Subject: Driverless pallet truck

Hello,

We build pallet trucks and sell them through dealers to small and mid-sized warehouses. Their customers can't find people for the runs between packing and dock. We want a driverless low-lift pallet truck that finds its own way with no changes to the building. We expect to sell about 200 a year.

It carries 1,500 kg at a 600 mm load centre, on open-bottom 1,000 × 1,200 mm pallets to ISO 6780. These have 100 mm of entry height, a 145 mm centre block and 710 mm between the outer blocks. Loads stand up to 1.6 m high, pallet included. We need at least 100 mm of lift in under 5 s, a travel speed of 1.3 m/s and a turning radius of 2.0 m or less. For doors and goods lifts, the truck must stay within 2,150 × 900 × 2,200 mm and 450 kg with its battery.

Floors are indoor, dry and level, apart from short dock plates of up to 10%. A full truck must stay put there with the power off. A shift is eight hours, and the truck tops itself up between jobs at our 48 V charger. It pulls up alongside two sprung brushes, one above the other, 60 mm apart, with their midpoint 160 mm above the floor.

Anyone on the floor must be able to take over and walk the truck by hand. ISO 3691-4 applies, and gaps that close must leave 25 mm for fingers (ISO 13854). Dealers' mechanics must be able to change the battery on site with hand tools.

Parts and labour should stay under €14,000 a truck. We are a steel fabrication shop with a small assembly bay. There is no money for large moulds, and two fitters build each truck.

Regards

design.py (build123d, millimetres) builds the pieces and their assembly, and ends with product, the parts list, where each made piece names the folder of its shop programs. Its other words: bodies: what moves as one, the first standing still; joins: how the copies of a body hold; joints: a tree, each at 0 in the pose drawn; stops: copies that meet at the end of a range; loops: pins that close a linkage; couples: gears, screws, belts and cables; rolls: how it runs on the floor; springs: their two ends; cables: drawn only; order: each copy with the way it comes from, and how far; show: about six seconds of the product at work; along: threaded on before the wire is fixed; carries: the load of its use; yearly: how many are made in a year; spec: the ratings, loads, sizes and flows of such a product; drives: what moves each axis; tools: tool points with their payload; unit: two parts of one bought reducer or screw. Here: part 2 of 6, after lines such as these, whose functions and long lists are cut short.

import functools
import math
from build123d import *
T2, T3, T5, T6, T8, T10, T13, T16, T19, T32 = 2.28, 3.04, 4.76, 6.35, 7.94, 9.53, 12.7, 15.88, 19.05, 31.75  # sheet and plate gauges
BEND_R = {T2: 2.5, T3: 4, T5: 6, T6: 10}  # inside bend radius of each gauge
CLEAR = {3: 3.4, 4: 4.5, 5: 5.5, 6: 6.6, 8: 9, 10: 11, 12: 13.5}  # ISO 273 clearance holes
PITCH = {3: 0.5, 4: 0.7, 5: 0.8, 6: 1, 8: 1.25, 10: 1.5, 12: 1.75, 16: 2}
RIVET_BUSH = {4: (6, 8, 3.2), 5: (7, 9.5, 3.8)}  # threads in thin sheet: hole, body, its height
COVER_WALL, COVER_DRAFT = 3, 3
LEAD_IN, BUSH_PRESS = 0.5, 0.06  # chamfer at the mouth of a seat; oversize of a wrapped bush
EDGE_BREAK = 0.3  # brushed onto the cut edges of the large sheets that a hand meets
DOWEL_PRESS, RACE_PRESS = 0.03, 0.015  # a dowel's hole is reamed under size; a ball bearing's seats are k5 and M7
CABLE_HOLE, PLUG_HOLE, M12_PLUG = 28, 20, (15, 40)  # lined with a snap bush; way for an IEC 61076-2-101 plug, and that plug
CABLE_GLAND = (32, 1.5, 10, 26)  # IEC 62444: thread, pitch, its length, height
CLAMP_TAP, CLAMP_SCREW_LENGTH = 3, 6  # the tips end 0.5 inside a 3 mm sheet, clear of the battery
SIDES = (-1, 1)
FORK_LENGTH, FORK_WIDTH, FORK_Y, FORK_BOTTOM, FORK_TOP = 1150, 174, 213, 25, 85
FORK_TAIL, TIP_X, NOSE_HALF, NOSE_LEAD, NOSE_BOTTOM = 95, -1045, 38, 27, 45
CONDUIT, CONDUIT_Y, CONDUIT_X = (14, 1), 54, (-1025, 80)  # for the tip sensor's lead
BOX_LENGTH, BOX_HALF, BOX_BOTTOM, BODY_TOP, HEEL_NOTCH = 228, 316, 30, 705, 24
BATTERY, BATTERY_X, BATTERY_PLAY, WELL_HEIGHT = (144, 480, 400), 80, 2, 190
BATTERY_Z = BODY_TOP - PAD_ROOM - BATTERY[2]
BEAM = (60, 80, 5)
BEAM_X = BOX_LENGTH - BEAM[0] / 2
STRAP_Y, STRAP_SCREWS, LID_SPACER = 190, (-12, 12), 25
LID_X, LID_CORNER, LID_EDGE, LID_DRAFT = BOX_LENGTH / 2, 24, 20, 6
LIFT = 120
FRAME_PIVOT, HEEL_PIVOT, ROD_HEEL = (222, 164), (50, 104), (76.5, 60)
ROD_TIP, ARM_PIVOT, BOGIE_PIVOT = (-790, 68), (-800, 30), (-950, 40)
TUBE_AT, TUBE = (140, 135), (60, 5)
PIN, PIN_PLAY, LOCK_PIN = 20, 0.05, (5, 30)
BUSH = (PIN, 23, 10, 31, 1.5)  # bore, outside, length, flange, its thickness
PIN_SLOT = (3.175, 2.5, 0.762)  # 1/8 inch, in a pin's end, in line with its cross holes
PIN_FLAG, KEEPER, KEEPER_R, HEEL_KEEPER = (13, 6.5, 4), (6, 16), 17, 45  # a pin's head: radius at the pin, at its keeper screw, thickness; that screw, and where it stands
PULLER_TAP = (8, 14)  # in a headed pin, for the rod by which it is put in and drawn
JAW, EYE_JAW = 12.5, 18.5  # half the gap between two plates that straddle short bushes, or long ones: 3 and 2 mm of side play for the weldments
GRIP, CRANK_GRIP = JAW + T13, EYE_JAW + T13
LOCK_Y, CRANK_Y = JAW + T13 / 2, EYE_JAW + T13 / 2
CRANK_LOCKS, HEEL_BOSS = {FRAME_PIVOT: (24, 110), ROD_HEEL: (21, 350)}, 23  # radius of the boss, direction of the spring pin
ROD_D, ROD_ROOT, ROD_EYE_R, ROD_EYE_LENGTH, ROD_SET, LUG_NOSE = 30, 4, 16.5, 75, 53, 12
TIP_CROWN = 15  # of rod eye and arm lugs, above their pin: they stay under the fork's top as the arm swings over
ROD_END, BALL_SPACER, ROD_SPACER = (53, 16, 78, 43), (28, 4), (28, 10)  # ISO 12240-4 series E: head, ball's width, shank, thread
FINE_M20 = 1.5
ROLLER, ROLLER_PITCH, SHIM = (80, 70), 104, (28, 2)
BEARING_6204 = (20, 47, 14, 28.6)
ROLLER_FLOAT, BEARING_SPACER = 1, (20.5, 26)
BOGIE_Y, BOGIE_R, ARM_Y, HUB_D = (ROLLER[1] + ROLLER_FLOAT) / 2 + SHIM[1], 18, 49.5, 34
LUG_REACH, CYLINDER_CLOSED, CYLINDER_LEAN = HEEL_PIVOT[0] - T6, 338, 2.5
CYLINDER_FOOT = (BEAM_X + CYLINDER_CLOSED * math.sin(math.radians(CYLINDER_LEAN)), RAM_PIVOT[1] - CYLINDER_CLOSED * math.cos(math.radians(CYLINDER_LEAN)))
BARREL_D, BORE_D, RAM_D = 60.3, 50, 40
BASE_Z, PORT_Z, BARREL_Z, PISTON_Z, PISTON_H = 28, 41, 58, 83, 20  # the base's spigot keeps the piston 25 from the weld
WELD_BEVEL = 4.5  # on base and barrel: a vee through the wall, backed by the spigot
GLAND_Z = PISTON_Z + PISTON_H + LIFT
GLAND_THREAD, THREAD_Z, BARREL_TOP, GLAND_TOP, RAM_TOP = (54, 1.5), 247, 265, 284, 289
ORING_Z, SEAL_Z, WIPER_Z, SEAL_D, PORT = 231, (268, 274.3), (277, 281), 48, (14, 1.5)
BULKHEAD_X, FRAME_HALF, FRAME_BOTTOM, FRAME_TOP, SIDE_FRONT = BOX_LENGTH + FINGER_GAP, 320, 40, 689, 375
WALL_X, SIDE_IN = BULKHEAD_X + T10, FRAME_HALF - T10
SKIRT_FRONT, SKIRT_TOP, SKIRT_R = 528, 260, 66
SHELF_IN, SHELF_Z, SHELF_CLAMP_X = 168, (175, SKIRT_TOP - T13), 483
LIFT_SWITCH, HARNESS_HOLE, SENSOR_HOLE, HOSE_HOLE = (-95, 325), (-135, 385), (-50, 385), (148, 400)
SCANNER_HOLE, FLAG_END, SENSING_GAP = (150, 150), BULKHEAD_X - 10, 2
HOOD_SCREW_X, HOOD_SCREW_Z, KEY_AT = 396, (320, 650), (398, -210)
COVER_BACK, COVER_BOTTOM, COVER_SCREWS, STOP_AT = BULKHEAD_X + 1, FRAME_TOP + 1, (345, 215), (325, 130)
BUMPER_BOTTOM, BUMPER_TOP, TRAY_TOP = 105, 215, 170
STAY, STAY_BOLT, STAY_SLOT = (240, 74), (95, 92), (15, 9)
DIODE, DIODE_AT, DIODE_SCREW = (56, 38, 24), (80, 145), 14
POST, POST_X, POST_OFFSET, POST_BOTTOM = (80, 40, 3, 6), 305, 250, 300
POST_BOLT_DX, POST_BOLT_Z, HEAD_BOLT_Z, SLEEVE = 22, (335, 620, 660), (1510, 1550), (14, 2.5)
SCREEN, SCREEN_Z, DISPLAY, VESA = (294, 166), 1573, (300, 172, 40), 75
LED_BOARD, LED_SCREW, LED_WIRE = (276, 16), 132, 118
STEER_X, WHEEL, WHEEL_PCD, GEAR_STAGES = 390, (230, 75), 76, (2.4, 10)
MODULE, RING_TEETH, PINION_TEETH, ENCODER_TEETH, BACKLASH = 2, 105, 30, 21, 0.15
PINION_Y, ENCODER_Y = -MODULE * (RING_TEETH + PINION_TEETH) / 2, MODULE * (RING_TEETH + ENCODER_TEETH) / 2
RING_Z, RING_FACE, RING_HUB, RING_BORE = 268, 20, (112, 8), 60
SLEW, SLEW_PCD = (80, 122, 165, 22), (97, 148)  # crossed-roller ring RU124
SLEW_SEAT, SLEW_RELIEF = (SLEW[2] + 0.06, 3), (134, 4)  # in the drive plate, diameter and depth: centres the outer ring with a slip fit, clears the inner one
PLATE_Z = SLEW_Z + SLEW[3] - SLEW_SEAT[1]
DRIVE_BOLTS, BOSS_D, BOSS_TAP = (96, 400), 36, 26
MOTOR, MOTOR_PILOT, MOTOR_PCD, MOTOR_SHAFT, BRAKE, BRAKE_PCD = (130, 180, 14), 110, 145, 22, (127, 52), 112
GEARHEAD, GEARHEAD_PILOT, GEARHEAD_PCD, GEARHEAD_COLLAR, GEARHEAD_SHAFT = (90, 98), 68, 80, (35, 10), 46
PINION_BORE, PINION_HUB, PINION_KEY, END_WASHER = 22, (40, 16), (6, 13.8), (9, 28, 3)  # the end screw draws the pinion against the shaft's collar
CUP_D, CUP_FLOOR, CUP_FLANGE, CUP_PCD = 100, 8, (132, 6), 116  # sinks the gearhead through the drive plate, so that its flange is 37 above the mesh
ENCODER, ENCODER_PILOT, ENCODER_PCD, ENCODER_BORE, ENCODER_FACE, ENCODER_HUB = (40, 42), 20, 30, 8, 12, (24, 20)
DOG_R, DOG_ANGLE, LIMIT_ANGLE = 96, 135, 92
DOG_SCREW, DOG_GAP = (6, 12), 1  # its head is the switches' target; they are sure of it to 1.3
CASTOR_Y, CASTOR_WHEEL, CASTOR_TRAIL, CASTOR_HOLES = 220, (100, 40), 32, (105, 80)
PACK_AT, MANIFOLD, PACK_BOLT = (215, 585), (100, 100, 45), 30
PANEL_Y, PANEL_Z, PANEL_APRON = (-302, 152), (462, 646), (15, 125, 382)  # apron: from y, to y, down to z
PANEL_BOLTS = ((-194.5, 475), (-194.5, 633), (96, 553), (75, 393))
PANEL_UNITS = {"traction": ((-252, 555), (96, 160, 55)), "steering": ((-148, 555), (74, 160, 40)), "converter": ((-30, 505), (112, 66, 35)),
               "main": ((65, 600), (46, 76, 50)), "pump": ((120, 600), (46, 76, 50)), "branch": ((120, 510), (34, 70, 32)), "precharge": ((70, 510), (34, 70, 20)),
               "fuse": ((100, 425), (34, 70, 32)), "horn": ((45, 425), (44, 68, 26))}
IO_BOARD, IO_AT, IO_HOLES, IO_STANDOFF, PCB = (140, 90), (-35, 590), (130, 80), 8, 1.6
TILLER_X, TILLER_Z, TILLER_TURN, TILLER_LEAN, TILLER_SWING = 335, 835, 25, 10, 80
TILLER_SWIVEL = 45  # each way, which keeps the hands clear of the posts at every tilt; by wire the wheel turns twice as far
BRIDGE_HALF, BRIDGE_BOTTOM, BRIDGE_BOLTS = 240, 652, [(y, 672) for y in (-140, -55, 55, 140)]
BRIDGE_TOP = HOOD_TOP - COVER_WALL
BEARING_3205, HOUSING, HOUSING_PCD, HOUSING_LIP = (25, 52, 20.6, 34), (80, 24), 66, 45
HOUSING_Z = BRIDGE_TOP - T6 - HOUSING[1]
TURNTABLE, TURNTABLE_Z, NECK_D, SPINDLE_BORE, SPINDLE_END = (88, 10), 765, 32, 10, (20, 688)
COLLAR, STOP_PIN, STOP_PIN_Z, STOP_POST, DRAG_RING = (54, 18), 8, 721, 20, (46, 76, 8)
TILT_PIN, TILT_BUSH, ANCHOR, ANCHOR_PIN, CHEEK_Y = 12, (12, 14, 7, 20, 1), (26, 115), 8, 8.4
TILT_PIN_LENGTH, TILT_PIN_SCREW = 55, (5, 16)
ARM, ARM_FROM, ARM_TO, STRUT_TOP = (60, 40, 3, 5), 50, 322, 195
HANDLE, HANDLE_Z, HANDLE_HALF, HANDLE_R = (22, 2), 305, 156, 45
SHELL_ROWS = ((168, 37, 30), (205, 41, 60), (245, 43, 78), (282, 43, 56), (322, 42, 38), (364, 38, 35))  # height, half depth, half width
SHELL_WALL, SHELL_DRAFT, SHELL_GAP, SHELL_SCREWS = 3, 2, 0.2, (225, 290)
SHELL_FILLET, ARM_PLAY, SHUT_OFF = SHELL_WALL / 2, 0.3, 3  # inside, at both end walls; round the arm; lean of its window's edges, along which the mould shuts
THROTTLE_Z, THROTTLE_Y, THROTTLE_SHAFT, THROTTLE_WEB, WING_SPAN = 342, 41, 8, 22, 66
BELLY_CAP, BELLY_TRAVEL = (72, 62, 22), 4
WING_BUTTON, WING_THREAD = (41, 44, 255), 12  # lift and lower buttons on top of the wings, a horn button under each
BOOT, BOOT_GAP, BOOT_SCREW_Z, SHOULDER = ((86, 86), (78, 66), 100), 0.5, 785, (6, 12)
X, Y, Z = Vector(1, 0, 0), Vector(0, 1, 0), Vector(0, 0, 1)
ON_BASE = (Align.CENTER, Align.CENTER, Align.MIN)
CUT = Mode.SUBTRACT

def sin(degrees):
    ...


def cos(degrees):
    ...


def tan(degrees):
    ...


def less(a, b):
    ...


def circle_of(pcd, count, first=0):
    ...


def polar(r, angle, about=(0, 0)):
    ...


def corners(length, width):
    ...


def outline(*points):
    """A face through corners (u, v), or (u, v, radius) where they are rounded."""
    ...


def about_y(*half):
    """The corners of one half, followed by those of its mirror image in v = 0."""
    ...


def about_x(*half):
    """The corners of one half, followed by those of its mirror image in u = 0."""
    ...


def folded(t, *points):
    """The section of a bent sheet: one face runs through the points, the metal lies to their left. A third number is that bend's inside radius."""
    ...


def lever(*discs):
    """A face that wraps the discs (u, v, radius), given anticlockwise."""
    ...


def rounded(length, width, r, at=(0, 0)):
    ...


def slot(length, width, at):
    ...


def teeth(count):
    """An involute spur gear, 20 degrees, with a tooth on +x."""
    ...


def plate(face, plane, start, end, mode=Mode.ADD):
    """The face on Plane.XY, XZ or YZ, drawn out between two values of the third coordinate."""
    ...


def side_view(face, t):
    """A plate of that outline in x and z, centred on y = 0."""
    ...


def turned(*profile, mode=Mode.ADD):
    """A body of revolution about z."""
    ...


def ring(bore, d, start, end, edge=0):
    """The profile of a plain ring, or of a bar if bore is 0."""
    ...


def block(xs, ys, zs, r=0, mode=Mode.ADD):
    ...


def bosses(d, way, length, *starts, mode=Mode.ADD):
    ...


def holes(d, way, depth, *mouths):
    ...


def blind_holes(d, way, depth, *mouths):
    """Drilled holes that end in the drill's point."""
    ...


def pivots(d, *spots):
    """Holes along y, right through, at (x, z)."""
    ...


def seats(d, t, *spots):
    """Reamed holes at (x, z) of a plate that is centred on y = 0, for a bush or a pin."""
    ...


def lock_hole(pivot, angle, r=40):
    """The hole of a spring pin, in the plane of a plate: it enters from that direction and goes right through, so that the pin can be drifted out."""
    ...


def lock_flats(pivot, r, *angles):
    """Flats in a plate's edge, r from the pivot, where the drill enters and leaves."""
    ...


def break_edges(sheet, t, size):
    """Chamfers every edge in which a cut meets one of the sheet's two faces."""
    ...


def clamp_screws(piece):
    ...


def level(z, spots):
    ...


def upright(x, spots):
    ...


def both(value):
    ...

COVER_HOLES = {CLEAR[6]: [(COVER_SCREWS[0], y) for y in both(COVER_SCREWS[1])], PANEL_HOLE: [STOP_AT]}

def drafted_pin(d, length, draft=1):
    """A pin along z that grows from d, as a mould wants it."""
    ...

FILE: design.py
@functools.cache
def shell_body(inset=0):
    """One half of the head's outer form, or that form less a wall."""
    back, lean = SHELL_GAP - inset, tan(SHELL_DRAFT)
    low, top = SHELL_ROWS[0][0] + inset, SHELL_ROWS[-1][0] - inset
    with BuildPart() as body:
        loft([Pos(0, 0, z) * outline(*about_y((back, wide - inset - back * lean), (deep - inset, wide - inset - (deep - inset) * lean, 15 - inset))) for z, deep, wide in SHELL_ROWS])
        plate(outline((-5, low), (55, low + 60 * lean / 2), (55, top - 60 * lean / 2), (-5, top)), Plane.XZ, -90, 90, Mode.INTERSECT)
        if inset:
            ends = body.faces().sort_by(Axis.Z)
            fillet([e for end in (ends[0], ends[-1]) for e in end.edges() if e.center().X > back + 1], SHELL_FILLET)
    return body.part


SHELL_SEATS = [Plane((ARM[0] / 2, 0, z), z_dir=X) for z in SHELL_SCREWS]
BUTTON_SEATS = [Plane((WING_BUTTON[0], y, WING_BUTTON[2]), z_dir=X) for y in both(WING_BUTTON[1])]


def shell_outside():
    with BuildPart() as outside:
        add(shell_body())
        add([seat.offset(SHELL_WALL) * drafted_pin(11, 20) for seat in SHELL_SEATS], mode=CUT)
        add([seat * drafted_pin(19, 20) for seat in BUTTON_SEATS], mode=CUT)
    return outside.part


def shell_ways():
    """The ways of the arm, the handles, the throttle shaft and the belly plunger through the rim."""
    low, top, reach, inward, outward = SHELL_ROWS[0][0], SHELL_ROWS[-1][0], ARM[0] / 2 + ARM_PLAY, 6, 30
    half = ARM[1] / 2 + ARM_PLAY
    with BuildPart(mode=Mode.PRIVATE) as ways:
        plate(outline(*about_y((0, half + reach * tan(SHUT_OFF)), (reach, half, ARM[3]))), Plane.XY, low - outward, low + inward)
        bosses(HANDLE[0] + 1, Y, 2 * HANDLE_HALF, *((0, -HANDLE_HALF, z) for z in (HANDLE_Z, HANDLE_Z - 2 * HANDLE_R)))
        bosses(14, Y, 2 * HANDLE_HALF, (0, -HANDLE_HALF, THROTTLE_Z))
        bosses(16, Z, inward + outward, (0, 0, top - inward))
    return ways.solids()


def make_tiller_shell():
    """Front and back half alike."""
    with BuildPart() as shell:
        add(shell_outside())
        with BuildPart(mode=CUT):
            add(shell_body(SHELL_WALL))
            add([seat * drafted_pin(15.5, 20) for seat in SHELL_SEATS], mode=CUT)
            add([seat.offset(-SHELL_WALL) * drafted_pin(23.5, 20) for seat in BUTTON_SEATS], mode=CUT)
        add(shell_ways(), mode=CUT)
        holes(CLEAR[3], X, SHELL_WALL, *(seat.origin for seat in SHELL_SEATS))
        holes(WING_THREAD + 0.2, -X, SHELL_WALL, *(seat.origin for seat in BUTTON_SEATS))
    return shell.part


def square_taper():
    """The seat of a throttle, which its screw draws tight."""
    return Solid.extrude_taper(rounded(THROTTLE_SHAFT, THROTTLE_SHAFT, 0), Z * (THROTTLE_WEB - SHELL_WALL), 1)


def make_throttle():
    """A thumb wheel with two wings; z runs outward along its shaft."""
    web = THROTTLE_WEB
    with BuildPart() as throttle:
        loft([Pos(0, 0, z) * rounded(span, thick, 1.2) for z, span, thick in ((4, 44, 3.2), (web - 4, WING_SPAN - 0.3, 3.85), (web, WING_SPAN, 4), (web + 4, WING_SPAN - 0.3, 3.85),
                (42, 52, 3.2))], ruled=True)
        turned((0, 0), (24.6, 0), (24, web), (25.2, 42), (0, 42), mode=CUT)
        revolve(Plane.XZ * outline((0, 0), (6.7, 0), (7, web - 3, 1), (12, web - 3, 1), (12.3, 0), (14.5, 0), (15, web), (14.7, 30), (12.24, 30), (12, web, 1), (0, web)), Axis.Z)
        add(square_taper(), mode=CUT)
        holes(CLEAR[4], Z, web, (0, 0, 0))
    return throttle.part


def belly_body(inset=0):
    length, width, height = BELLY_CAP
    with BuildPart() as body:
        extrude(rounded(length - 2 * inset, width - 2 * inset, 14 - inset), height - inset, taper=4)
        fillet(body.faces().sort_by(Axis.Z)[-1].edges(), 11 - inset)
    return body.part


def make_belly_cap():
    reach = BELLY_CAP[2] - SHELL_WALL
    with BuildPart() as cap:
        add(belly_body())
        add(belly_body(SHELL_WALL), mode=CUT)
        add(drafted_pin(11.5, reach, 0.6))
        fillet([e for e in cap.edges().filter_by(GeomType.CIRCLE) if e.radius < 7 and e.center().Z > reach - 0.1], 1)
        add(drafted_pin(8, reach, -0.6), mode=CUT)
    return cap.part


BOOT_SCREW = BOOT_SCREW_Z - TURNTABLE_Z - TURNTABLE[1]


def boot_screw_room(side):
    with BuildPart() as room:
        d, length = SHOULDER
        turned((0, -3), (d - 0.4, -3), (d - 0.4, length), (11, length), (13, 60), (0, 60))
    return Plane((0, side * (CHEEK_Y + T10), BOOT_SCREW), z_dir=Y * side) * room.part


def boot_body():
    """Open toward the front, where the arm swings down. It is stretched over the cheeks and their screws."""
    (foot_x, foot_y), (top_x, top_y), height = BOOT
    with BuildPart() as boot:
        loft([Pos(0, 0, BOOT_GAP) * rounded(foot_x, foot_y, 24), Pos(0, 0, height) * rounded(top_x, top_y, 10)])
        for back, half, low in ((31, CHEEK_Y + T10 - 1.2, -1), (33.5, 28.4, BOOT_SCREW + 9)):
            loft([Pos(0, 0, low + rise) * rounded(100 + rise / 45, 2 * half + rise / 45, 3, (50 - back, 0)) for rise in (0, 120)], mode=CUT)
    return boot.part


def make_tiller_boot():
    with BuildPart() as boot:
        add(boot_body())
        add([boot_screw_room(side) for side in SIDES], mode=CUT)
    return boot.part


# ======== Inside the fork frame

def make_stiffener(edge=EDGE_BREAK):
    x, z = ARM_PIVOT
    top = FORK_TOP - T6 - BEND_R[T6] - 0.65
    with BuildPart() as stiffener:
        side_view(outline((-235, FORK_BOTTOM + 8 - z, 6), (-45, FORK_BOTTOM + 8 - z, 20), (-16, -17, 14), (16, -17, 14), (45, FORK_BOTTOM + 8 - z, 20), (95, FORK_BOTTOM + 8 - z, 6),
                          (95, top - z, 6), (-235, top - z, 6)), T16)
        break_edges(stiffener, T16, edge)
        seats(BUSH[1], T16, (0, 0))
    return stiffener.part


FLOOR_Z, WELL_FRONT = BATTERY_Z - T5, BATTERY_X + BATTERY[0] / 2 + BATTERY_PLAY + T3
FLOOR_CLAMPS = [(135, y) for y in both(FORK_Y - CONDUIT_Y)]
WELL_CLAMPS = {"Power clamp": (HARNESS_HOLE[0], 475), "Signal clamp": (SENSOR_HOLE[0], 380)}


def make_conduit():
    with BuildPart() as conduit:
        turned(*ring(CONDUIT[0] - 2 * CONDUIT[1], CONDUIT[0], *CONDUIT_X))
    return conduit.part


def make_fork_cheek():
    with BuildPart() as cheek:
        side_view(outline((T6, BOX_BOTTOM), (FORK_TAIL, BOX_BOTTOM, 6), (FORK_TAIL, 190, 20), (WELL_FRONT, FLOOR_Z - 25, 10), (WELL_FRONT, FLOOR_Z), (T6, FLOOR_Z)), T10)
    return cheek.part


def make_heel_packer():
    """Ties a fork's outer flange to the battery box's side wall, clear of both bends."""
    back, front, low, high = HEEL_NOTCH + 4, FORK_TAIL - 4, BOX_BOTTOM + 4, FORK_TOP - T6 - BEND_R[T6]
    with BuildPart() as packer:
        side_view(outline((back, low, 4), (front, low, 4), (front, high, 4), (back, high, 4)), T10)
    return packer.part


def heel_lug_outline():
    low, high = FORK_TOP - HEEL_PIVOT[1], FLOOR_Z - HEEL_PIVOT[1]
    return outline((-LUG_REACH, low), (-low, low, -low), (-low, 25, 30), (-15, high), (-LUG_REACH, high))


def make_heel_lug():
    with BuildPart() as lug:
        side_view(heel_lug_outline(), T32)
        seats(BUSH[1], T32, (0, 0))
    return lug.part


def lug_outline(reach, base, nose=22):
    """A lug whose foot lies reach behind its pivot, toward -x."""
    return outline(*about_y((-reach, -base / 2), (nose, -21, 21)))


def make_fork_lug():
    with BuildPart() as lug:
        side_view(lug_outline(LUG_REACH, 56, KEEPER_R + 11), T13)
        seats(PIN, T13, (0, 0))
        pivots(KEEPER[0], (KEEPER_R, 0))
    return lug.part


def make_battery_floor():
    with BuildPart() as floor:
        block((T6, WELL_FRONT + 8), both(BATTERY[1] / 2 + 12), (0, T5), 3)
        for y in (-62, 62):
            block((45, 125), (y - 35, y + 35), (0, T5), 15, CUT)
        holes(CLAMP_TAP, Z, T5, *((x, y + dy, 0) for x, y in FLOOR_CLAMPS for dy in clamp_screws("Signal clamp")))
    return floor.part


def make_battery_well():
    """Locates the battery, and backs the wall beside the lugs of the upper links."""
    half = BATTERY[1] / 2 + BATTERY_PLAY + T3
    with BuildPart() as well:
        plate(folded(T3, *about_y((T6, -half), (WELL_FRONT, -half))), Plane.XY, 0, WELL_HEIGHT)
        holes(CLAMP_TAP, -X, T3, *((WELL_FRONT, y + dy, z - BATTERY_Z) for piece, (y, z) in WELL_CLAMPS.items() for dy in clamp_screws(piece)))
    return well.part


def make_cross_beam():
    length, height, wall = BEAM
    with BuildPart() as beam:
        plate(rounded(length, height, wall + 2), Plane.XZ, *both(BOX_HALF - T6))
        plate(rounded(length - 2 * wall, height - 2 * wall, 2), Plane.XZ, *both(BOX_HALF), CUT)
        holes(5, -Z, wall, *((x, y, height / 2) for x in STRAP_SCREWS for y in both(STRAP_Y)))
    return beam.part


def make_lift_flag():
    with BuildPart() as flag:
        side_view(outline((0, 0), (FLAG_END - WELL_FRONT, 0, 3), (FLAG_END - WELL_FRONT, 35, 3), (0, 35)), T6)
    return flag.part


def make_battery_strap():
    with BuildPart() as strap:
        block((LID_X - BEAM_X - 20, 24), both(20), (0, T6), 6)
        holes(CLEAR[5], Z, T6, *((x, 0, 0) for x in STRAP_SCREWS))
        holes(6, Z, T6, (LID_X - BEAM_X, 0, 0))
    return strap.part


# ======== Lift linkage

def make_crank_plate():
    frame, rod = ((*less(pivot, FRAME_PIVOT), r) for pivot, (r, _) in CRANK_LOCKS.items())
    tube, heel = less(TUBE_AT, FRAME_PIVOT), less(HEEL_PIVOT, FRAME_PIVOT)
    with BuildPart() as crank:
        side_view(lever(frame, (*tube, TUBE[0] / 2 + 14), (*heel, HEEL_BOSS), rod), T13)
        seats(PIN, T13, heel)
        pivots(KEEPER[0], polar(KEEPER_R, HEEL_KEEPER, heel))
        for pivot, (r, angle) in CRANK_LOCKS.items():
            seats(PIN, T13, less(pivot, FRAME_PIVOT))
            lock_flats(less(pivot, FRAME_PIVOT), r - 1, angle, angle + 180)
            lock_hole(less(pivot, FRAME_PIVOT), angle, r)
        pivots(TUBE[0] + 0.2, tube)
    return crank.part


TUBE_HALF = FORK_Y + CRANK_GRIP + 10


def make_torque_tube():
    with BuildPart() as tube:
        turned(*ring(TUBE[0] - 2 * TUBE[1], TUBE[0], *both(TUBE_HALF)))
    return tube.part


def make_upper_link():
    heel = less(HEEL_PIVOT, FRAME_PIVOT)
    with BuildPart() as link:
        side_view(lever((0, 0, 21), (*heel, 21)), T19)
        seats(BUSH[1], T19, (0, 0), heel)
    return link.part


ROD_LENGTH, ROD_TAP_DEPTH = ROD_HEEL[0] - ROD_SET - ROD_TIP[0] - ROD_EYE_LENGTH, 36


def make_push_rod():
    """Its chisel point is welded to the eye right through, from above and below."""
    with BuildPart() as rod:
        turned(*ring(0, ROD_D, -ROD_LENGTH, 0))
        plate(outline(*about_x((ROD_ROOT / 2, -ROD_LENGTH), (ROD_ROOT / 2 + ROD_D, ROD_D - ROD_LENGTH), (ROD_D, 0))), Plane.YZ, *both(ROD_D), Mode.INTERSECT)
        blind_holes(20, -Z, ROD_TAP_DEPTH, (0, 0, 0))
        blind_holes(20 - FINE_M20, -Z, ROD_TAP_DEPTH + 5, (0, 0, 0))
    return rod.part


def rod_eye_outline():
    """Cranked, so that the rod stays under the fork's top and the neck clears the arm's hub."""
    r, low = ROD_EYE_R, ROD_HEEL[1] - ROD_TIP[1] - ROD_D / 2
    return outline((-r, -r, r), (4, -r, 8), (12, -13.5, 8), (42, -13.5, 10), (62, low, 10), (ROD_EYE_LENGTH, low), (ROD_EYE_LENGTH, low + ROD_D), (45, low + ROD_D, 20), (6, TIP_CROWN, 20), (-r, TIP_CROWN, TIP_CROWN))


def make_rod_eye():
    with BuildPart() as eye:
        side_view(rod_eye_outline(), T32)
        seats(BUSH[1], T32, (0, 0))
    return eye.part


def make_arm_plate():
    bogie = less(BOGIE_PIVOT, ARM_PIVOT)
    with BuildPart() as arm:
        side_view(lever((0, 0, 18), (bogie[0] + 90, bogie[1] - 3, 22), (*bogie, 20)), T13)
        seats(PIN, T13, (0, 0), bogie)
        lock_hole(bogie, 90)
    return arm.part


HUB_BEVEL = 5.5  # welded right through to each arm plate, and dressed flush before the lugs go in
HUB_PROFILE = [(PIN + 0.5, -ARM_Y, 0.5), (HUB_D, -ARM_Y, HUB_BEVEL), (HUB_D, ARM_Y, HUB_BEVEL), (PIN + 0.5, ARM_Y, 0.5)]


def make_arm_hub():
    with BuildPart() as hub:
        turned(*HUB_PROFILE)
        holes(LOCK_PIN[0], X, HUB_D, (-HUB_D / 2, 0, 0))
    return hub.part


TIP_LOCK, LUG_TOE, SADDLE_TILT = 350, (-32, 12, 18), 15
LUG_WIDTH, LUG_STEP, STEP_TILT = ARM_Y - EYE_JAW, 25, -10  # above the step, the ear is thinner, and clears the conduit


def arm_lug_outline():
    """Its nose backs the pin on the side that the rod pushes toward; its saddle sits on the hub."""
    x, z = less(ROD_TIP, ARM_PIVOT)
    with BuildSketch(mode=Mode.PRIVATE) as lug:
        add(lever((0, 0, HUB_D / 2 + 3), (x, z, TIP_CROWN), (x - LUG_NOSE, z, ROD_EYE_R), LUG_TOE))
        Rectangle(120, 40, SADDLE_TILT, (Align.CENTER, Align.MAX), CUT)
        Circle(HUB_D / 2, mode=CUT)
    return lug.face()


def make_arm_lug():
    """Lies flat on the arm plate and is lap-welded to it, round its toe and along the plate's top, so that the lifting moment passes straight from one into the other."""
    tip, face = less(ROD_TIP, ARM_PIVOT), arm_lug_outline()
    with BuildPart() as lug:
        plate(face, Plane.XZ, T19 / 2 - LUG_WIDTH, T19 / 2)
        plate(Rot(0, 0, STEP_TILT) * rounded(140, 40, 0, (0, LUG_STEP + 20)), Plane.XZ, -LUG_WIDTH, -T19 / 2, CUT)
        seats(PIN, T19, tip)
        lock_hole(tip, TIP_LOCK)
    return lug.part


def make_left_arm_lug():
    with BuildPart() as lug:
        add(mirror(make_arm_lug(), Plane.XZ, mode=Mode.PRIVATE))
    return lug.part


def make_bogie_plate():
    with BuildPart() as bogie:
        side_view(lever(*((x, 0, BOGIE_R) for x in both(ROLLER_PITCH / 2))), T10)
        seats(BUSH[1], T10, (0, 0))
        seats(PIN, T10, *((x, 0) for x in both(ROLLER_PITCH / 2)))
        holes(LOCK_PIN[0], Z, 2 * BOGIE_R, *((x, 0, -BOGIE_R) for x in both(ROLLER_PITCH / 2)))
    return bogie.part


PIN_D = PIN - PIN_PLAY
SHAFTS = {"link": (PIN_D, GRIP, (LOCK_Y,)), "crank": (PIN_D, CRANK_GRIP, (CRANK_Y,)), "tip": (PIN_D, EYE_JAW + T19, (EYE_JAW + T19 / 2,)), "arm": (PIN_D, FORK_WIDTH / 2 - T6 - 0.5, (0,)),
          "bogie": (PIN_D, ARM_Y + T13, both(ARM_Y + T13 / 2)), "roller": (PIN - 0.01, BOGIE_Y + T10, both(BOGIE_Y + T10 / 2))}  # diameter, half length, cross holes


def shaft_profile(kind):
    d, half, _ = SHAFTS[kind]
    return ring(0, d, -half, half, 0.8)


def cross_pinned_shaft(kind):
    with BuildPart() as shaft:
        turned(*shaft_profile(kind))
        holes(LOCK_PIN[0], X, PIN, *((-PIN / 2, 0, z) for z in SHAFTS[kind][2]))
        plate(rounded(PIN_SLOT[0], 2 * PIN_SLOT[1], PIN_SLOT[2], (0, SHAFTS[kind][1])), Plane.YZ, *both(PIN), CUT)
    return shaft.part


def make_link_pin():
    return cross_pinned_shaft("link")


def make_crank_pin():
    return cross_pinned_shaft("crank")


def make_tip_pin():
    return cross_pinned_shaft("tip")


def make_arm_shaft():
    return cross_pinned_shaft("arm")


def make_bogie_pin():
    return cross_pinned_shaft("bogie")


def make_roller_axle():
    return cross_pinned_shaft("roller")


HEADED, PIN_NOSE = {"heel": 2 * CRANK_GRIP, "fork": 2 * GRIP}, 2  # length that bears; the chamfer beyond it draws the holes into line


def flag_outline():
    return lever((0, 0, PIN_FLAG[0]), (KEEPER_R, 0, PIN_FLAG[1]))


def shank_profile(kind):
    return [(0, -HEADED[kind] - PIN_NOSE), (PIN_D, -HEADED[kind] - PIN_NOSE, PIN_NOSE), (PIN_D, 0)]


def headed_pin(kind):
    """Joins the two frames. Its flag stops it in depth, and one screw keeps it there."""
    (d, depth), top = PULLER_TAP, PIN_FLAG[2]
    with BuildPart() as pin:
        turned(*shank_profile(kind), (0, 0))
        plate(flag_outline(), Plane.XY, 0, top)
        holes(CLEAR[KEEPER[0]], Z, top, (KEEPER_R, 0, 0))
        holes(d, -Z, depth, (0, 0, top))
        blind_holes(6.8, -Z, depth + 5, (0, 0, top))
    return pin.part


def make_heel_pin():
    return headed_pin("heel")


def make_fork_pin():
    return headed_pin("fork")


SPACER_PROFILE = ring(*BEARING_SPACER, *both(ROLLER[1] / 2 - BEARING_6204[2]))


def make_bearing_spacer():
    """Lies between a load roller's inner rings, so that no side load passes through both rows of balls."""
    with BuildPart() as spacer:
        turned(*SPACER_PROFILE)
    return spacer.part


# ======== Lift cylinder

def make_cylinder_eye():
    with BuildPart() as eye:
        side_view(outline(*about_x((21, BASE_Z), (21, -21, 21))), T19)
        seats(BUSH[1], T19, (0, 0))
    return eye.part


OILWAY, PORT_DEPTH, PORT_FACE = 8, 15, BARREL_D / 2
OIL_POCKET = (36, 1.5)  # lets the oil under the seated piston
BASE_PROFILE = [(0, BASE_Z), (BARREL_D, BASE_Z, 1), (BARREL_D, BARREL_Z, WELD_BEVEL), (BORE_D - 0.4, BARREL_Z), (BORE_D - 0.4, PISTON_Z, 1),
                (OIL_POCKET[0], PISTON_Z), (OIL_POCKET[0], PISTON_Z - OIL_POCKET[1]), (0, PISTON_Z - OIL_POCKET[1])]
BARREL_PROFILE = [(BORE_D, BARREL_Z), (BARREL_D, BARREL_Z, WELD_BEVEL), (BARREL_D, BARREL_TOP, 0.5), (GLAND_THREAD[0], BARREL_TOP), (GLAND_THREAD[0], THREAD_Z),
                  (GLAND_THREAD[0] + 0.4, THREAD_Z),
                  (GLAND_THREAD[0] + 0.4, THREAD_Z - 4), (BORE_D + 2.5, THREAD_Z - 4), (BORE_D, THREAD_Z - 7)]  # the seals clear the thread and enter by the cone
GLAND_PROFILE = [(RAM_D, GLAND_Z, 1), (BORE_D - 0.1, GLAND_Z, 1), (BORE_D - 0.1, ORING_Z - 1.65), (BORE_D - 4, ORING_Z - 1.65), (BORE_D - 4, ORING_Z + 1.65), (BORE_D - 0.1, ORING_Z + 1.65),
                 (BORE_D - 0.1, THREAD_Z), (GLAND_THREAD[0], THREAD_Z + 2), (GLAND_THREAD[0], BARREL_TOP - 3), (BORE_D - 0.4, BARREL_TOP - 3), (BORE_D - 0.4, BARREL_TOP),
                 (BARREL_D, BARREL_TOP),
                 (BARREL_D, GLAND_TOP, 1), (RAM_D, GLAND_TOP, 0.5), *((d, z) for low, high in (WIPER_Z, SEAL_Z) for d, z in ((RAM_D, high), (SEAL_D, high), (SEAL_D, low), (RAM_D, low)))]
RAM_Z, PISTON_SEAL = PISTON_Z + PISTON_H, (41, PISTON_Z + 7, PISTON_Z + 12)
RAM_PROFILE = ring(0, RAM_D - PIN_PLAY, RAM_Z, RAM_TOP, 1.5)
PISTON_PROFILE = [(0, PISTON_Z), (BORE_D - 0.08, PISTON_Z, 3), (BORE_D - 0.08, PISTON_SEAL[1]), PISTON_SEAL[:2], PISTON_SEAL[::2], (BORE_D - 0.08, PISTON_SEAL[2]),
                  (BORE_D - 0.08, RAM_Z, 0.5),
                  (17.6, RAM_Z), (17.6, RAM_Z + 3), (20, RAM_Z + 3), (20, RAM_Z + 24, 1), (0, RAM_Z + 24)]
PISTON_KEYS = [(x, 0, PISTON_Z) for x in both(13)]


def make_cylinder_base():
    with BuildPart() as base:
        turned(*BASE_PROFILE)
        blind_holes(OILWAY, -Z, PISTON_Z - PORT_Z + 4, (0, 0, PISTON_Z))
        blind_holes(PORT[0], -Y, PORT_DEPTH, (0, PORT_FACE, PORT_Z))  # DIN 3852-1 form Z port
        blind_holes(PORT[0] - PORT[1], -Y, PORT_DEPTH + 4, (0, PORT_FACE, PORT_Z))
        holes(6, -Y, PORT_FACE, (0, PORT_FACE, PORT_Z))
    return base.part


def make_cylinder_barrel():
    with BuildPart() as barrel:
        turned(*BARREL_PROFILE)
        holes(3, Y, BARREL_D / 2, (0, -BARREL_D / 2, GLAND_Z - 3))  # breather of the rod side
    return barrel.part


def make_gland():
    with BuildPart() as gland:
        turned(*GLAND_PROFILE)
        blind_holes(5, -X, 3, (BARREL_D / 2, 0, GLAND_TOP - 8))  # for a DIN 1810 B pin spanner
    return gland.part


def make_ram():
    with BuildPart() as ram:
        turned(*RAM_PROFILE)
        for way, mouth in ((-Z, RAM_TOP), (Z, RAM_Z)):
            holes(20, way, ROD_TAP_DEPTH, (0, 0, mouth))
            blind_holes(20 - FINE_M20, way, ROD_TAP_DEPTH + 5, (0, 0, mouth))
    return ram.part


def make_piston():
    with BuildPart() as piston:
        turned(*PISTON_PROFILE)
        blind_holes(5, Z, 5, *PISTON_KEYS)  # for a face spanner
    return piston.part


# ======== Inside the drive frame

PACK_BOLTS = [(PACK_AT[0] + dy, PACK_AT[1]) for dy in both(PACK_BOLT)]
LIFT_SWITCHES = [(LIFT_SWITCH[0], LIFT_SWITCH[1] + dz) for dz in (0, LIFT)]


def make_bulkhead(edge=EDGE_BREAK):
    with BuildPart() as bulkhead:
        plate(outline(*about_x((125, 110, 20), (160, FRAME_BOTTOM), (SIDE_IN, FRAME_BOTTOM), (SIDE_IN, FRAME_TOP))), Plane.YZ, 0, T10)
        break_edges(bulkhead, T10, edge)
        holes(8, X, T10, *upright(0, BRIDGE_BOLTS))
        holes(6, X, T10, *upright(0, PANEL_BOLTS))
        holes(12, X, T10, *upright(0, LIFT_SWITCHES))
        holes(CLEAR[8], X, T10, *upright(0, PACK_BOLTS))
        holes(CABLE_GLAND[0], X, T10, *upright(0, (HARNESS_HOLE, SENSOR_HOLE)))
        holes(CABLE_HOLE, X, T10, (0, *HOSE_HOLE))
    return bulkhead.part


def frame_lug_outline():
    return lug_outline(BULKHEAD_X - FRAME_PIVOT[0], 110)


def make_frame_lug():
    with BuildPart() as lug:
        side_view(frame_lug_outline(), T32)
        seats(BUSH[1], T32, (0, 0))
    return lug.part


def make_link_lug():
    with BuildPart() as lug:
        side_view(lug_outline(BULKHEAD_X - FRAME_PIVOT[0], 56), T13)
        seats(PIN, T13, (0, 0))
        lock_hole((0, 0), 90)
    return lug.part


FOOT_LOCK = 225


def make_cylinder_lug():
    reach = BULKHEAD_X - CYLINDER_FOOT[0]
    with BuildPart() as lug:
        side_view(outline((reach, -125), (reach, 21), (-21, 21, 21), (-21, -15, 21), (reach - 16, -125)), T13)
        seats(PIN, T13, (0, 0))
        lock_flats((0, 0), 24, FOOT_LOCK, FOOT_LOCK + 180)
        lock_hole((0, 0), FOOT_LOCK)
    return lug.part


CASTOR_BOLTS = corners(*CASTOR_HOLES)
EDGE_TAP, EDGE_TAPS = 6, [(SHELF_CLAMP_X + dx, SHELF_IN, 0) for dx in clamp_screws("Power clamp")]


def shelf_blank():
    skirt, front = FRAME_HALF - T6, SKIRT_FRONT - T6
    with BuildPart() as blank:
        plate(outline((WALL_X, SHELF_IN), (front, SHELF_IN), (front, skirt, SKIRT_R + 0.5), (SIDE_FRONT + 1, skirt), (SIDE_FRONT + 1, SIDE_IN), (WALL_X, SIDE_IN)), Plane.XY, *both(T13 / 2))
    return blank.part


def make_castor_shelf():
    with BuildPart() as shelf:
        add(shelf_blank())
        holes(8, Z, T13, *((STEER_X + x, CASTOR_Y + y, -T13 / 2) for x, y in CASTOR_BOLTS))
        block((WALL_X + 18, WALL_X + 54), (SHELF_IN + 25, SIDE_IN - 28), both(T13 / 2), 12, CUT)
    return shelf.part


def make_drive_shelf():
    with BuildPart() as shelf:
        add(shelf_blank())
        holes(CLAMP_TAP, Y, EDGE_TAP, *EDGE_TAPS)
        blind_holes(CLAMP_TAP - PITCH[CLAMP_TAP], Y, EDGE_TAP + 3, *EDGE_TAPS)
    return shelf.part


RAIL_BACK = (HOOD_SCREW_X - SIDE_FRONT) / cos(COVER_DRAFT) - (COVER_WALL + T6) * tan(COVER_DRAFT)


def make_hood_rail():
    span = HOOD_SCREW_Z[1] - HOOD_SCREW_Z[0]
    with BuildPart() as rail:
        side_view(outline(*about_y((-RAIL_BACK, -span / 2 - 16), (14, -span / 2 - 16, 5))), T6)
        pivots(6, *((0, z) for z in both(span / 2)))
    return rail.part


DIODE_SCREWS = [(DIODE_AT[0] + y, DIODE_AT[1] + z) for y, z in zip(both(DIODE[0] / 2 - 8), both(DIODE_SCREW))]


def make_bumper_stay():
    with BuildPart() as stay:
        plate(outline(*about_x((STAY[0] / 2, STAY[1], 8), (STAY[0] / 2, TRAY_TOP))), Plane.YZ, 0, T6)
        for y in both(STAY_BOLT[0]):
            plate(slot(*STAY_SLOT, (y, STAY_BOLT[1])), Plane.YZ, 0, T6, CUT)
        holes(4, X, T6, *upright(0, DIODE_SCREWS))
    return stay.part


def panel_screws(kind):
    """Where the screws of a unit on the panel stand, about the unit's middle."""
    width, height, _ = PANEL_UNITS[kind][1]
    return corners(width - 16, height - 12) if width > 50 else [(0, z) for z in both(height / 2 - 6)]


def make_electrical_panel():
    (right, left), (low, high), (start, end, hem) = PANEL_Y, PANEL_Z, PANEL_APRON
    with BuildPart() as panel:
        plate(outline(*((y, z, 6) for y, z in ((right, low), (start, low), (start, hem), (end, hem), (end, low), (left, low), (left, high), (right, high)))), Plane.YZ, 0, T5)
        holes(CLEAR[6], X, T5, *upright(0, PANEL_BOLTS))
        holes(4, X, T5, *((0, at[0] + y, at[1] + z) for kind, (at, _) in PANEL_UNITS.items() for y, z in panel_screws(kind)))
        holes(3, X, T5, *((0, IO_AT[0] + y, IO_AT[1] + z) for y, z in corners(*IO_HOLES)))
    return panel.part


def make_io_board():
    with BuildPart() as board:
        Box(*IO_BOARD, PCB, align=ON_BASE)
        holes(3.2, Z, PCB, *level(0, corners(*IO_HOLES)))
    return board.part


def make_led_board():
    with BuildPart() as board:
        Box(*LED_BOARD, PCB, align=ON_BASE)
        holes(3.2, Z, PCB, *((x, 0, 0) for x in both(LED_SCREW)))
    return board.part


def make_display_clamp():
    foot, wall, deep = DISPLAY[0] / 2 + 32, DISPLAY[0] / 2 + 8, DISPLAY[2] - T2
    with BuildPart() as clamp:
        plate(folded(T2, *about_y((deep, -foot), (deep, -wall), (0, -wall))), Plane.XY, *both(VESA / 2 + 12))
        holes(CLEAR[4], -X, T2, *upright(0, corners(VESA, VESA)))
        holes(30, -X, T2, (0, 0, 0))
    return clamp.part


def make_post_sleeve():
    with BuildPart() as sleeve:
        turned(*ring(SLEEVE[0] - 2 * SLEEVE[1], SLEEVE[0], *both(POST[1] / 2)))
    return sleeve.part


# ======== Drive mounting and steering

INNER_SCREWS, OUTER_SCREWS, MOTOR_SCREWS = circle_of(SLEW_PCD[0], 10), circle_of(SLEW_PCD[1], 10, 18), circle_of(MOTOR_PCD, 4, 45)

GEARHEAD_SCREWS, ENCODER_SCREWS, BRAKE_SCREWS = circle_of(GEARHEAD_PCD, 4, 45), circle_of(ENCODER_PCD, 3, 90), circle_of(BRAKE_PCD, 3)
CUP_SCREWS = circle_of(CUP_PCD, 4, 45)
STEER_SWITCHES = [(DOG_R * cos(DOG_ANGLE + a), DOG_R * sin(DOG_ANGLE + a)) for a in (0, *both(LIMIT_ANGLE))]
DOG = (DOG_R * cos(DOG_ANGLE + 90), DOG_R * sin(DOG_ANGLE + 90))  # the ring gear is fitted a quarter turn back
TOOLING_HOLES = corners(DRIVE_BOLTS[0] / 2, DRIVE_BOLTS[1])  # hold the plate on the mill


def drive_plate_blank():
    with BuildPart() as deck:
        plate(outline(*about_y(*about_x((104, 40, 60), (68, DRIVE_BOLTS[1] / 2 + 22, 20)))), Plane.XY, 0, T19)
        holes(MOTOR_PILOT, Z, T19, (0, 0, 0))
        holes(CUP_D, Z, T19, (0, PINION_Y, 0))
        holes(ENCODER_PILOT, Z, T19, (0, ENCODER_Y, 0))
        holes(CLEAR[12], Z, T19, *level(0, corners(*DRIVE_BOLTS)))
        holes(CLEAR[6], Z, T19, *level(0, TOOLING_HOLES))
        holes(5, Z, T19, *level(0, OUTER_SCREWS))
        holes(8, Z, T19, *level(0, MOTOR_SCREWS))
        holes(12, Z, T19, *level(0, STEER_SWITCHES))
        holes(6, Z, T19, *((x, PINION_Y + y, 0) for x, y in CUP_SCREWS))
        holes(CLEAR[3], Z, T19, *((x, ENCODER_Y + y, 0) for x, y in ENCODER_SCREWS))
    return deck.part


def make_drive_plate():
    with BuildPart() as deck:
        add(drive_plate_blank())
        for d, depth in (SLEW_SEAT, SLEW_RELIEF):
            holes(d, Z, depth, (0, 0, 0))
    return deck.part


CUP_TOP = T19 + CUP_FLANGE[1]
CUP_PROFILE = [(GEARHEAD_PILOT, -CUP_FLOOR), (CUP_D - 0.05, -CUP_FLOOR, 1), (CUP_D - 0.05, T19), (CUP_FLANGE[0], T19), (CUP_FLANGE[0], CUP_TOP, 0.5),
               (GEARHEAD[0] + 1, CUP_TOP, 1), (GEARHEAD[0] + 1, 0), (GEARHEAD_PILOT, 0, 0.5)]


def make_gearhead_cup():
    with BuildPart() as cup:
        turned(*CUP_PROFILE)
        holes(CLEAR[6], -Z, CUP_FLOOR, *level(0, GEARHEAD_SCREWS))
        holes(CLEAR[6], Z, CUP_FLANGE[1], *level(T19, CUP_SCREWS))
    return cup.part


def tip_d(count):
    return MODULE * (count + 2)


BOSS_HEIGHT = PLATE_Z - SKIRT_TOP
BOSS_PROFILE = ring(0, BOSS_D, 0, BOSS_HEIGHT, 1)
RING_TOP, RING_SEAT = RING_FACE + RING_HUB[1], 12
RING_PROFILE = [(RING_BORE, 0, 1), (tip_d(RING_TEETH), 0), (tip_d(RING_TEETH), RING_FACE), (RING_HUB[0], RING_FACE), (RING_HUB[0], RING_TOP, 0.5), (SLEW[0] - 0.05, RING_TOP),
                (SLEW[0] - 0.05, RING_TOP + 4, 0.8), (RING_BORE + 4, RING_TOP + 4, 0.5), (RING_BORE + 4, RING_SEAT), (RING_BORE, RING_SEAT)]
PINION_FACE = RING_FACE + 2


def gear_blank(count, face, hub, bore):
    return [(bore, 0, 0.5), (tip_d(count), 0), (tip_d(count), face), (hub[0], face), (hub[0], face + hub[1], 0.5), (bore, face + hub[1], 0.5)]


PINION_PROFILE = gear_blank(PINION_TEETH, PINION_FACE, PINION_HUB, PINION_BORE)
ENCODER_PROFILE = gear_blank(ENCODER_TEETH, ENCODER_FACE, ENCODER_HUB, ENCODER_BORE)
ENCODER_SET_Z = ENCODER_FACE + 12


def make_drive_boss():
    with BuildPart() as boss:
        turned(*BOSS_PROFILE)
        holes(12, -Z, BOSS_TAP, (0, 0, BOSS_HEIGHT))
        blind_holes(10.2, -Z, BOSS_TAP + 5, (0, 0, BOSS_HEIGHT))
    return boss.part


def spur_gear(profile, count, face):
    """Turns the blank, and leaves its teeth standing."""
    turned(*profile)
    plate(Face(Wire.make_circle(tip_d(count) / 2 + 1)) - teeth(count), Plane.XY, 0, face, CUT)


def make_ring_gear():
    with BuildPart() as gear:
        spur_gear(RING_PROFILE, RING_TEETH, RING_FACE)
        holes(CLEAR[5], Z, RING_TOP, *((-y, x, 0) for x, y in INNER_SCREWS))
        holes(DOG_SCREW[0], Z, RING_FACE, (*DOG, 0))
    return gear.part


def make_pinion():
    with BuildPart() as gear:
        spur_gear(PINION_PROFILE, PINION_TEETH, PINION_FACE)
        block((0, PINION_KEY[1]), both(PINION_KEY[0] / 2), (0, PINION_FACE + PINION_HUB[1]), mode=CUT)  # DIN 6885 keyway
    return gear.part


def make_encoder_gear():
    with BuildPart() as gear:
        spur_gear(ENCODER_PROFILE, ENCODER_TEETH, ENCODER_FACE)
        holes(4, X, ENCODER_HUB[0] / 2, (-ENCODER_HUB[0] / 2, 0, ENCODER_SET_Z))
    return gear.part


# ======== Tiller mounting

HOUSING_SCREWS = [(HOUSING_PCD / 2 * cos(a), HOUSING_PCD / 2 * sin(a)) for a in (*both(35), *both(145))]
STOP_ANGLE = TILLER_SWIVEL + math.degrees(math.asin(2 * STOP_PIN / HOUSING_PCD))
STOP_POSTS = [(HOUSING_PCD / 2 * cos(a), HOUSING_PCD / 2 * sin(a)) for a in both(STOP_ANGLE)]
RACE_Z = BRIDGE_TOP - T6 - BEARING_3205[2]
INNER_SEAT, OUTER_SEAT = BEARING_3205[0] + RACE_PRESS, BEARING_3205[1] - RACE_PRESS
HOUSING_PROFILE = [(HOUSING_LIP, 0), (HOUSING[0], 0, 0.5), (*HOUSING, 0.5), (OUTER_SEAT, HOUSING[1], 0.5), (OUTER_SEAT, RACE_Z - HOUSING_Z), (HOUSING_LIP, RACE_Z - HOUSING_Z)]
SPINDLE_PROFILE = [(SPINDLE_BORE, SPINDLE_END[1], 0.5), (SPINDLE_END[0] - 0.02, SPINDLE_END[1], 1), (SPINDLE_END[0] - 0.02, RACE_Z - COLLAR[1]), (INNER_SEAT, RACE_Z - COLLAR[1], 1),
                   (INNER_SEAT, BRIDGE_TOP - T6), (NECK_D, BRIDGE_TOP - T6), (NECK_D, TURNTABLE_Z), (TURNTABLE[0], TURNTABLE_Z), (TURNTABLE[0], TURNTABLE_Z + TURNTABLE[1], 1),
                   (SPINDLE_BORE, TURNTABLE_Z + TURNTABLE[1], 1)]
COLLAR_PROFILE = [(BEARING_3205[0] + 0.05, -COLLAR[1], 0.5), (COLLAR[0], -COLLAR[1], 0.5), (COLLAR[0], -4), (NECK_D, -4), (NECK_D, 0), (BEARING_3205[0] + 0.05, 0, 0.5)]


def anchor(lean=0):
    """The gas spring's foot, about the tilt pin."""
    return (ANCHOR[0] * sin(ANCHOR[1] + lean), ANCHOR[0] * cos(ANCHOR[1] + lean))


TILT_SWITCH, PARK_SWITCH, TILT_WINDOW = (-4, 20), (-19.5, 6.5), 12  # the one looks at the left lug, the other at the right
TILT_NOTCH, NOTCH_ROOT = (180, 270), 14  # from and to, in degrees about the tilt pin; radius of its floor


def under_tilt_switch(tilt):
    """The spot of a tiller lug that faces the switch at that tilt."""
    spot = Vector(*TILT_SWITCH).rotate(Axis.Z, TILLER_LEAN + tilt)
    return (spot.X, spot.Y)


def make_tiller_bridge():
    with BuildPart() as bridge:
        side_view(folded(T6, (SIDE_FRONT - 1, BRIDGE_TOP), (WALL_X, BRIDGE_TOP), (WALL_X, BRIDGE_BOTTOM)), 2 * BRIDGE_HALF)
        holes(CLEAR[8], X, T6, *upright(WALL_X, BRIDGE_BOLTS))
        holes(HOUSING_LIP, -Z, T6, (TILLER_X, 0, BRIDGE_TOP))
        holes(44, -Z, T6, (*STOP_AT, BRIDGE_TOP))
        holes(5, -Z, T6, *((TILLER_X + x, y, BRIDGE_TOP) for x, y in HOUSING_SCREWS))
        holes(6, -Z, T6, *level(BRIDGE_TOP, COVER_HOLES[CLEAR[6]]))
    return bridge.part


def make_tiller_housing():
    with BuildPart() as housing:
        turned(*HOUSING_PROFILE)
        holes(CLEAR[5], Z, HOUSING[1], *level(0, HOUSING_SCREWS))
        holes(STOP_PIN - DOWEL_PRESS, Z, HOUSING[1], *level(0, STOP_POSTS))
    return housing.part


def make_tiller_spindle():
    with BuildPart() as spindle:
        turned(*SPINDLE_PROFILE)
        holes(STOP_PIN - DOWEL_PRESS, X, NECK_D, (-NECK_D / 2, 0, STOP_PIN_Z))
    return spindle.part


def make_stop_collar():
    with BuildPart() as collar:
        turned(*COLLAR_PROFILE)
        holes(STOP_PIN - DOWEL_PRESS, X, COLLAR[0], (-COLLAR[0] / 2, 0, STOP_PIN_Z - RACE_Z))
    return collar.part


CHEEK_BACK, CHEEK_FRONT = 30, 33


def tiller_cheek_blank():
    foot = TURNTABLE_Z + TURNTABLE[1] - TILLER_Z
    with BuildPart() as cheek:
        side_view(outline((-CHEEK_BACK, foot), (CHEEK_FRONT, foot), (CHEEK_FRONT, 31, 30), (-CHEEK_BACK, 31, 22)), T10)
        seats(TILT_PIN, T10, (0, 0))
        pivots(ANCHOR_PIN - DOWEL_PRESS, anchor(TILLER_LEAN))
        pivots(8, TILT_SWITCH, PARK_SWITCH)
        pivots(5, (0, BOOT_SCREW_Z - TILLER_Z))
    return cheek.part


def make_tiller_cheek():
    with BuildPart() as cheek:
        add(tiller_cheek_blank())
        holes(TILT_PIN_SCREW[0], X, CHEEK_FRONT, (0, 0, 0))
    return cheek.part


TILT_PIN_D = TILT_PIN - 0.04
TILT_PIN_PROFILE = ring(0, TILT_PIN_D, *both(TILT_PIN_LENGTH / 2), 1)


def make_tilt_pin():
    with BuildPart() as pin:
        turned(*TILT_PIN_PROFILE)
    return pin.part


def make_tiller_lug():
    """The tilt switch sees steel only between the window and the notch, 11 degrees from either stop. The park switch sees it only within 8 degrees of the upper stop."""
    with BuildPart() as lug:
        side_view(lever((9, 2, 30), (14, 88, 6), (-14, 88, 6), (-5, 4, 21)), T6)
        pivots(TILT_WINDOW, under_tilt_switch(-5))
        with BuildSketch(Plane.XZ) as notch:
            add(outline((0, 0), *(polar(60, angle) for angle in TILT_NOTCH)))
            Circle(NOTCH_ROOT, mode=CUT)
            fillet(notch.vertices().sort_by_distance((0, 0, 0))[:2], 3)
        extrude(amount=T6, both=True, mode=CUT)
        seats(TILT_BUSH[1], T6, (0, 0))
        with BuildSketch(Plane.XZ):  # the slot's ends are the tiller's stops
            SlotArc(Edge.make_three_point_arc(*(anchor(-TILLER_SWING * k / 2) for k in range(3))), ANCHOR_PIN + 0.3)
        extrude(amount=T6, both=True, mode=CUT)
    return lug.part


# ======== Bought parts, drawn to their outside sizes

def round_part(*profile):
    with BuildPart() as part:
        turned(*profile)
    return part.part


def hexagon(across):
    return outline(*circle_of(across / cos(30), 6))


CAP_HEAD = {3: 5.5, 4: 7, 5: 8.5, 6: 10, 8: 13, 10: 16, 12: 18}
BUTTON_HEAD = {3: 5.7, 4: 7.6, 5: 9.5, 6: 10.5, 8: 14, 10: 17.5, 12: 21}


@functools.cache
def make_screw(standard, d, length):
    """ISO4762 cap screw, ISO4026 set screw, or ISO7380 button head screw, which on plastics has a wide captive washer."""
    head, key = {"ISO4762": ([(CAP_HEAD[d], 0), (CAP_HEAD[d], d, 0.1 * d)], 0.8 * d), "ISO4026": ([], 0.5 * d),
                 "ISO7380": ([(BUTTON_HEAD[d], 0), (BUTTON_HEAD[d], 0.08 * d), (1.55 * d, 0.3 * d), (0.8 * d, 0.55 * d)], 0.6 * d),
                 "washered": ([(3 * d, 0), (3 * d, 1.6), (BUTTON_HEAD[d], 1.6), (1.55 * d, 1.6 + 0.3 * d), (0.8 * d, 1.6 + 0.55 * d)], 0.6 * d)}[standard]
    top = head[-1][1] if head else 0
    with BuildPart() as screw:
        turned((0, -length), (d, -length, 0.1 * d), (d, 0), *head, (0, top))
        plate(hexagon(key), Plane.XY, top - 0.4 * d, top, CUT)
    return screw.part


def make_nut(d, across, height):
    with BuildPart() as nut:
        plate(hexagon(across), Plane.XY, 0, height)
        holes(d, Z, height, (0, 0, 0))
    return nut.part


def make_bush(bore, d, length, flange, lip):
    return round_part((bore, lip - length), (d + BUSH_PRESS, lip - length, 0.3), (d + BUSH_PRESS, 0), (flange, 0), (flange, lip), (bore, lip))


def make_spacer(d, outside, length, stud):
    """A round spacer with a stud below and a tapped hole above."""
    return round_part((0, -stud), (d, -stud), (d, 0), (outside, 0), (outside, length), (d, length), (d, length - min(length - 1, 3 * d)), (0, length - min(length - 1, 3 * d)))


def make_rivet_bush(d):
    hole, body, height = RIVET_BUSH[d]
    return round_part((d, -T2), (hole, -T2), (hole, 0), (body, 0), (body, height), (d, height))


def make_stop_post():
    return round_part((0, -STOP_POST), (STOP_PIN, -STOP_POST, 0.8), (STOP_PIN, STOP_POST, 0.4), (5, STOP_POST), (5, STOP_POST - 12), (0, STOP_POST - 12))


def make_boot_screw():
    d, length = SHOULDER
    with BuildPart() as screw:
        turned((0, -9.5), (5, -9.5, 0.5), (5, 0), (d, 0), (d, length), (10, length), (10, length + 4.5, 0.4), (0, length + 4.5))
        plate(hexagon(3), Plane.XY, length + 2, length + 4.5, CUT)
    return screw.part


def make_rod_end():
    d, width, shank, _ = ROD_END
    with BuildPart() as end:
        bosses(d, Y, width - 3, (0, 1.5 - width / 2, 0))
        bosses(24, Y, width, (0, -width / 2, 0))
        turned((0, -shank), (20, -shank, 1), (20, -24), (12, -18), (0, -18))
        pivots(PIN, (0, 0))
    return end.part


def make_roller():
    d, width = ROLLER
    seat, deep = BEARING_6204[1] - RACE_PRESS, BEARING_6204[2]
    return round_part((seat, -width / 2), (d, -width / 2, 2), (d, width / 2, 2), (seat, width / 2), (seat, width / 2 - deep), (41, width / 2 - deep), (41, deep - width / 2),
                      (seat, deep - width / 2))


def make_elbow():
    with BuildPart() as elbow:
        bosses(PORT[0], -Z, 11, (0, 0, 0))
        plate(hexagon(18), Plane.XY, 0, 26)
        blind_holes(6, Z, 31, (0, 0, -11))
        bosses(15, X, 18, (8, 0, 17))
        holes(6, X, 26, (0, 0, 17))
    return elbow.part
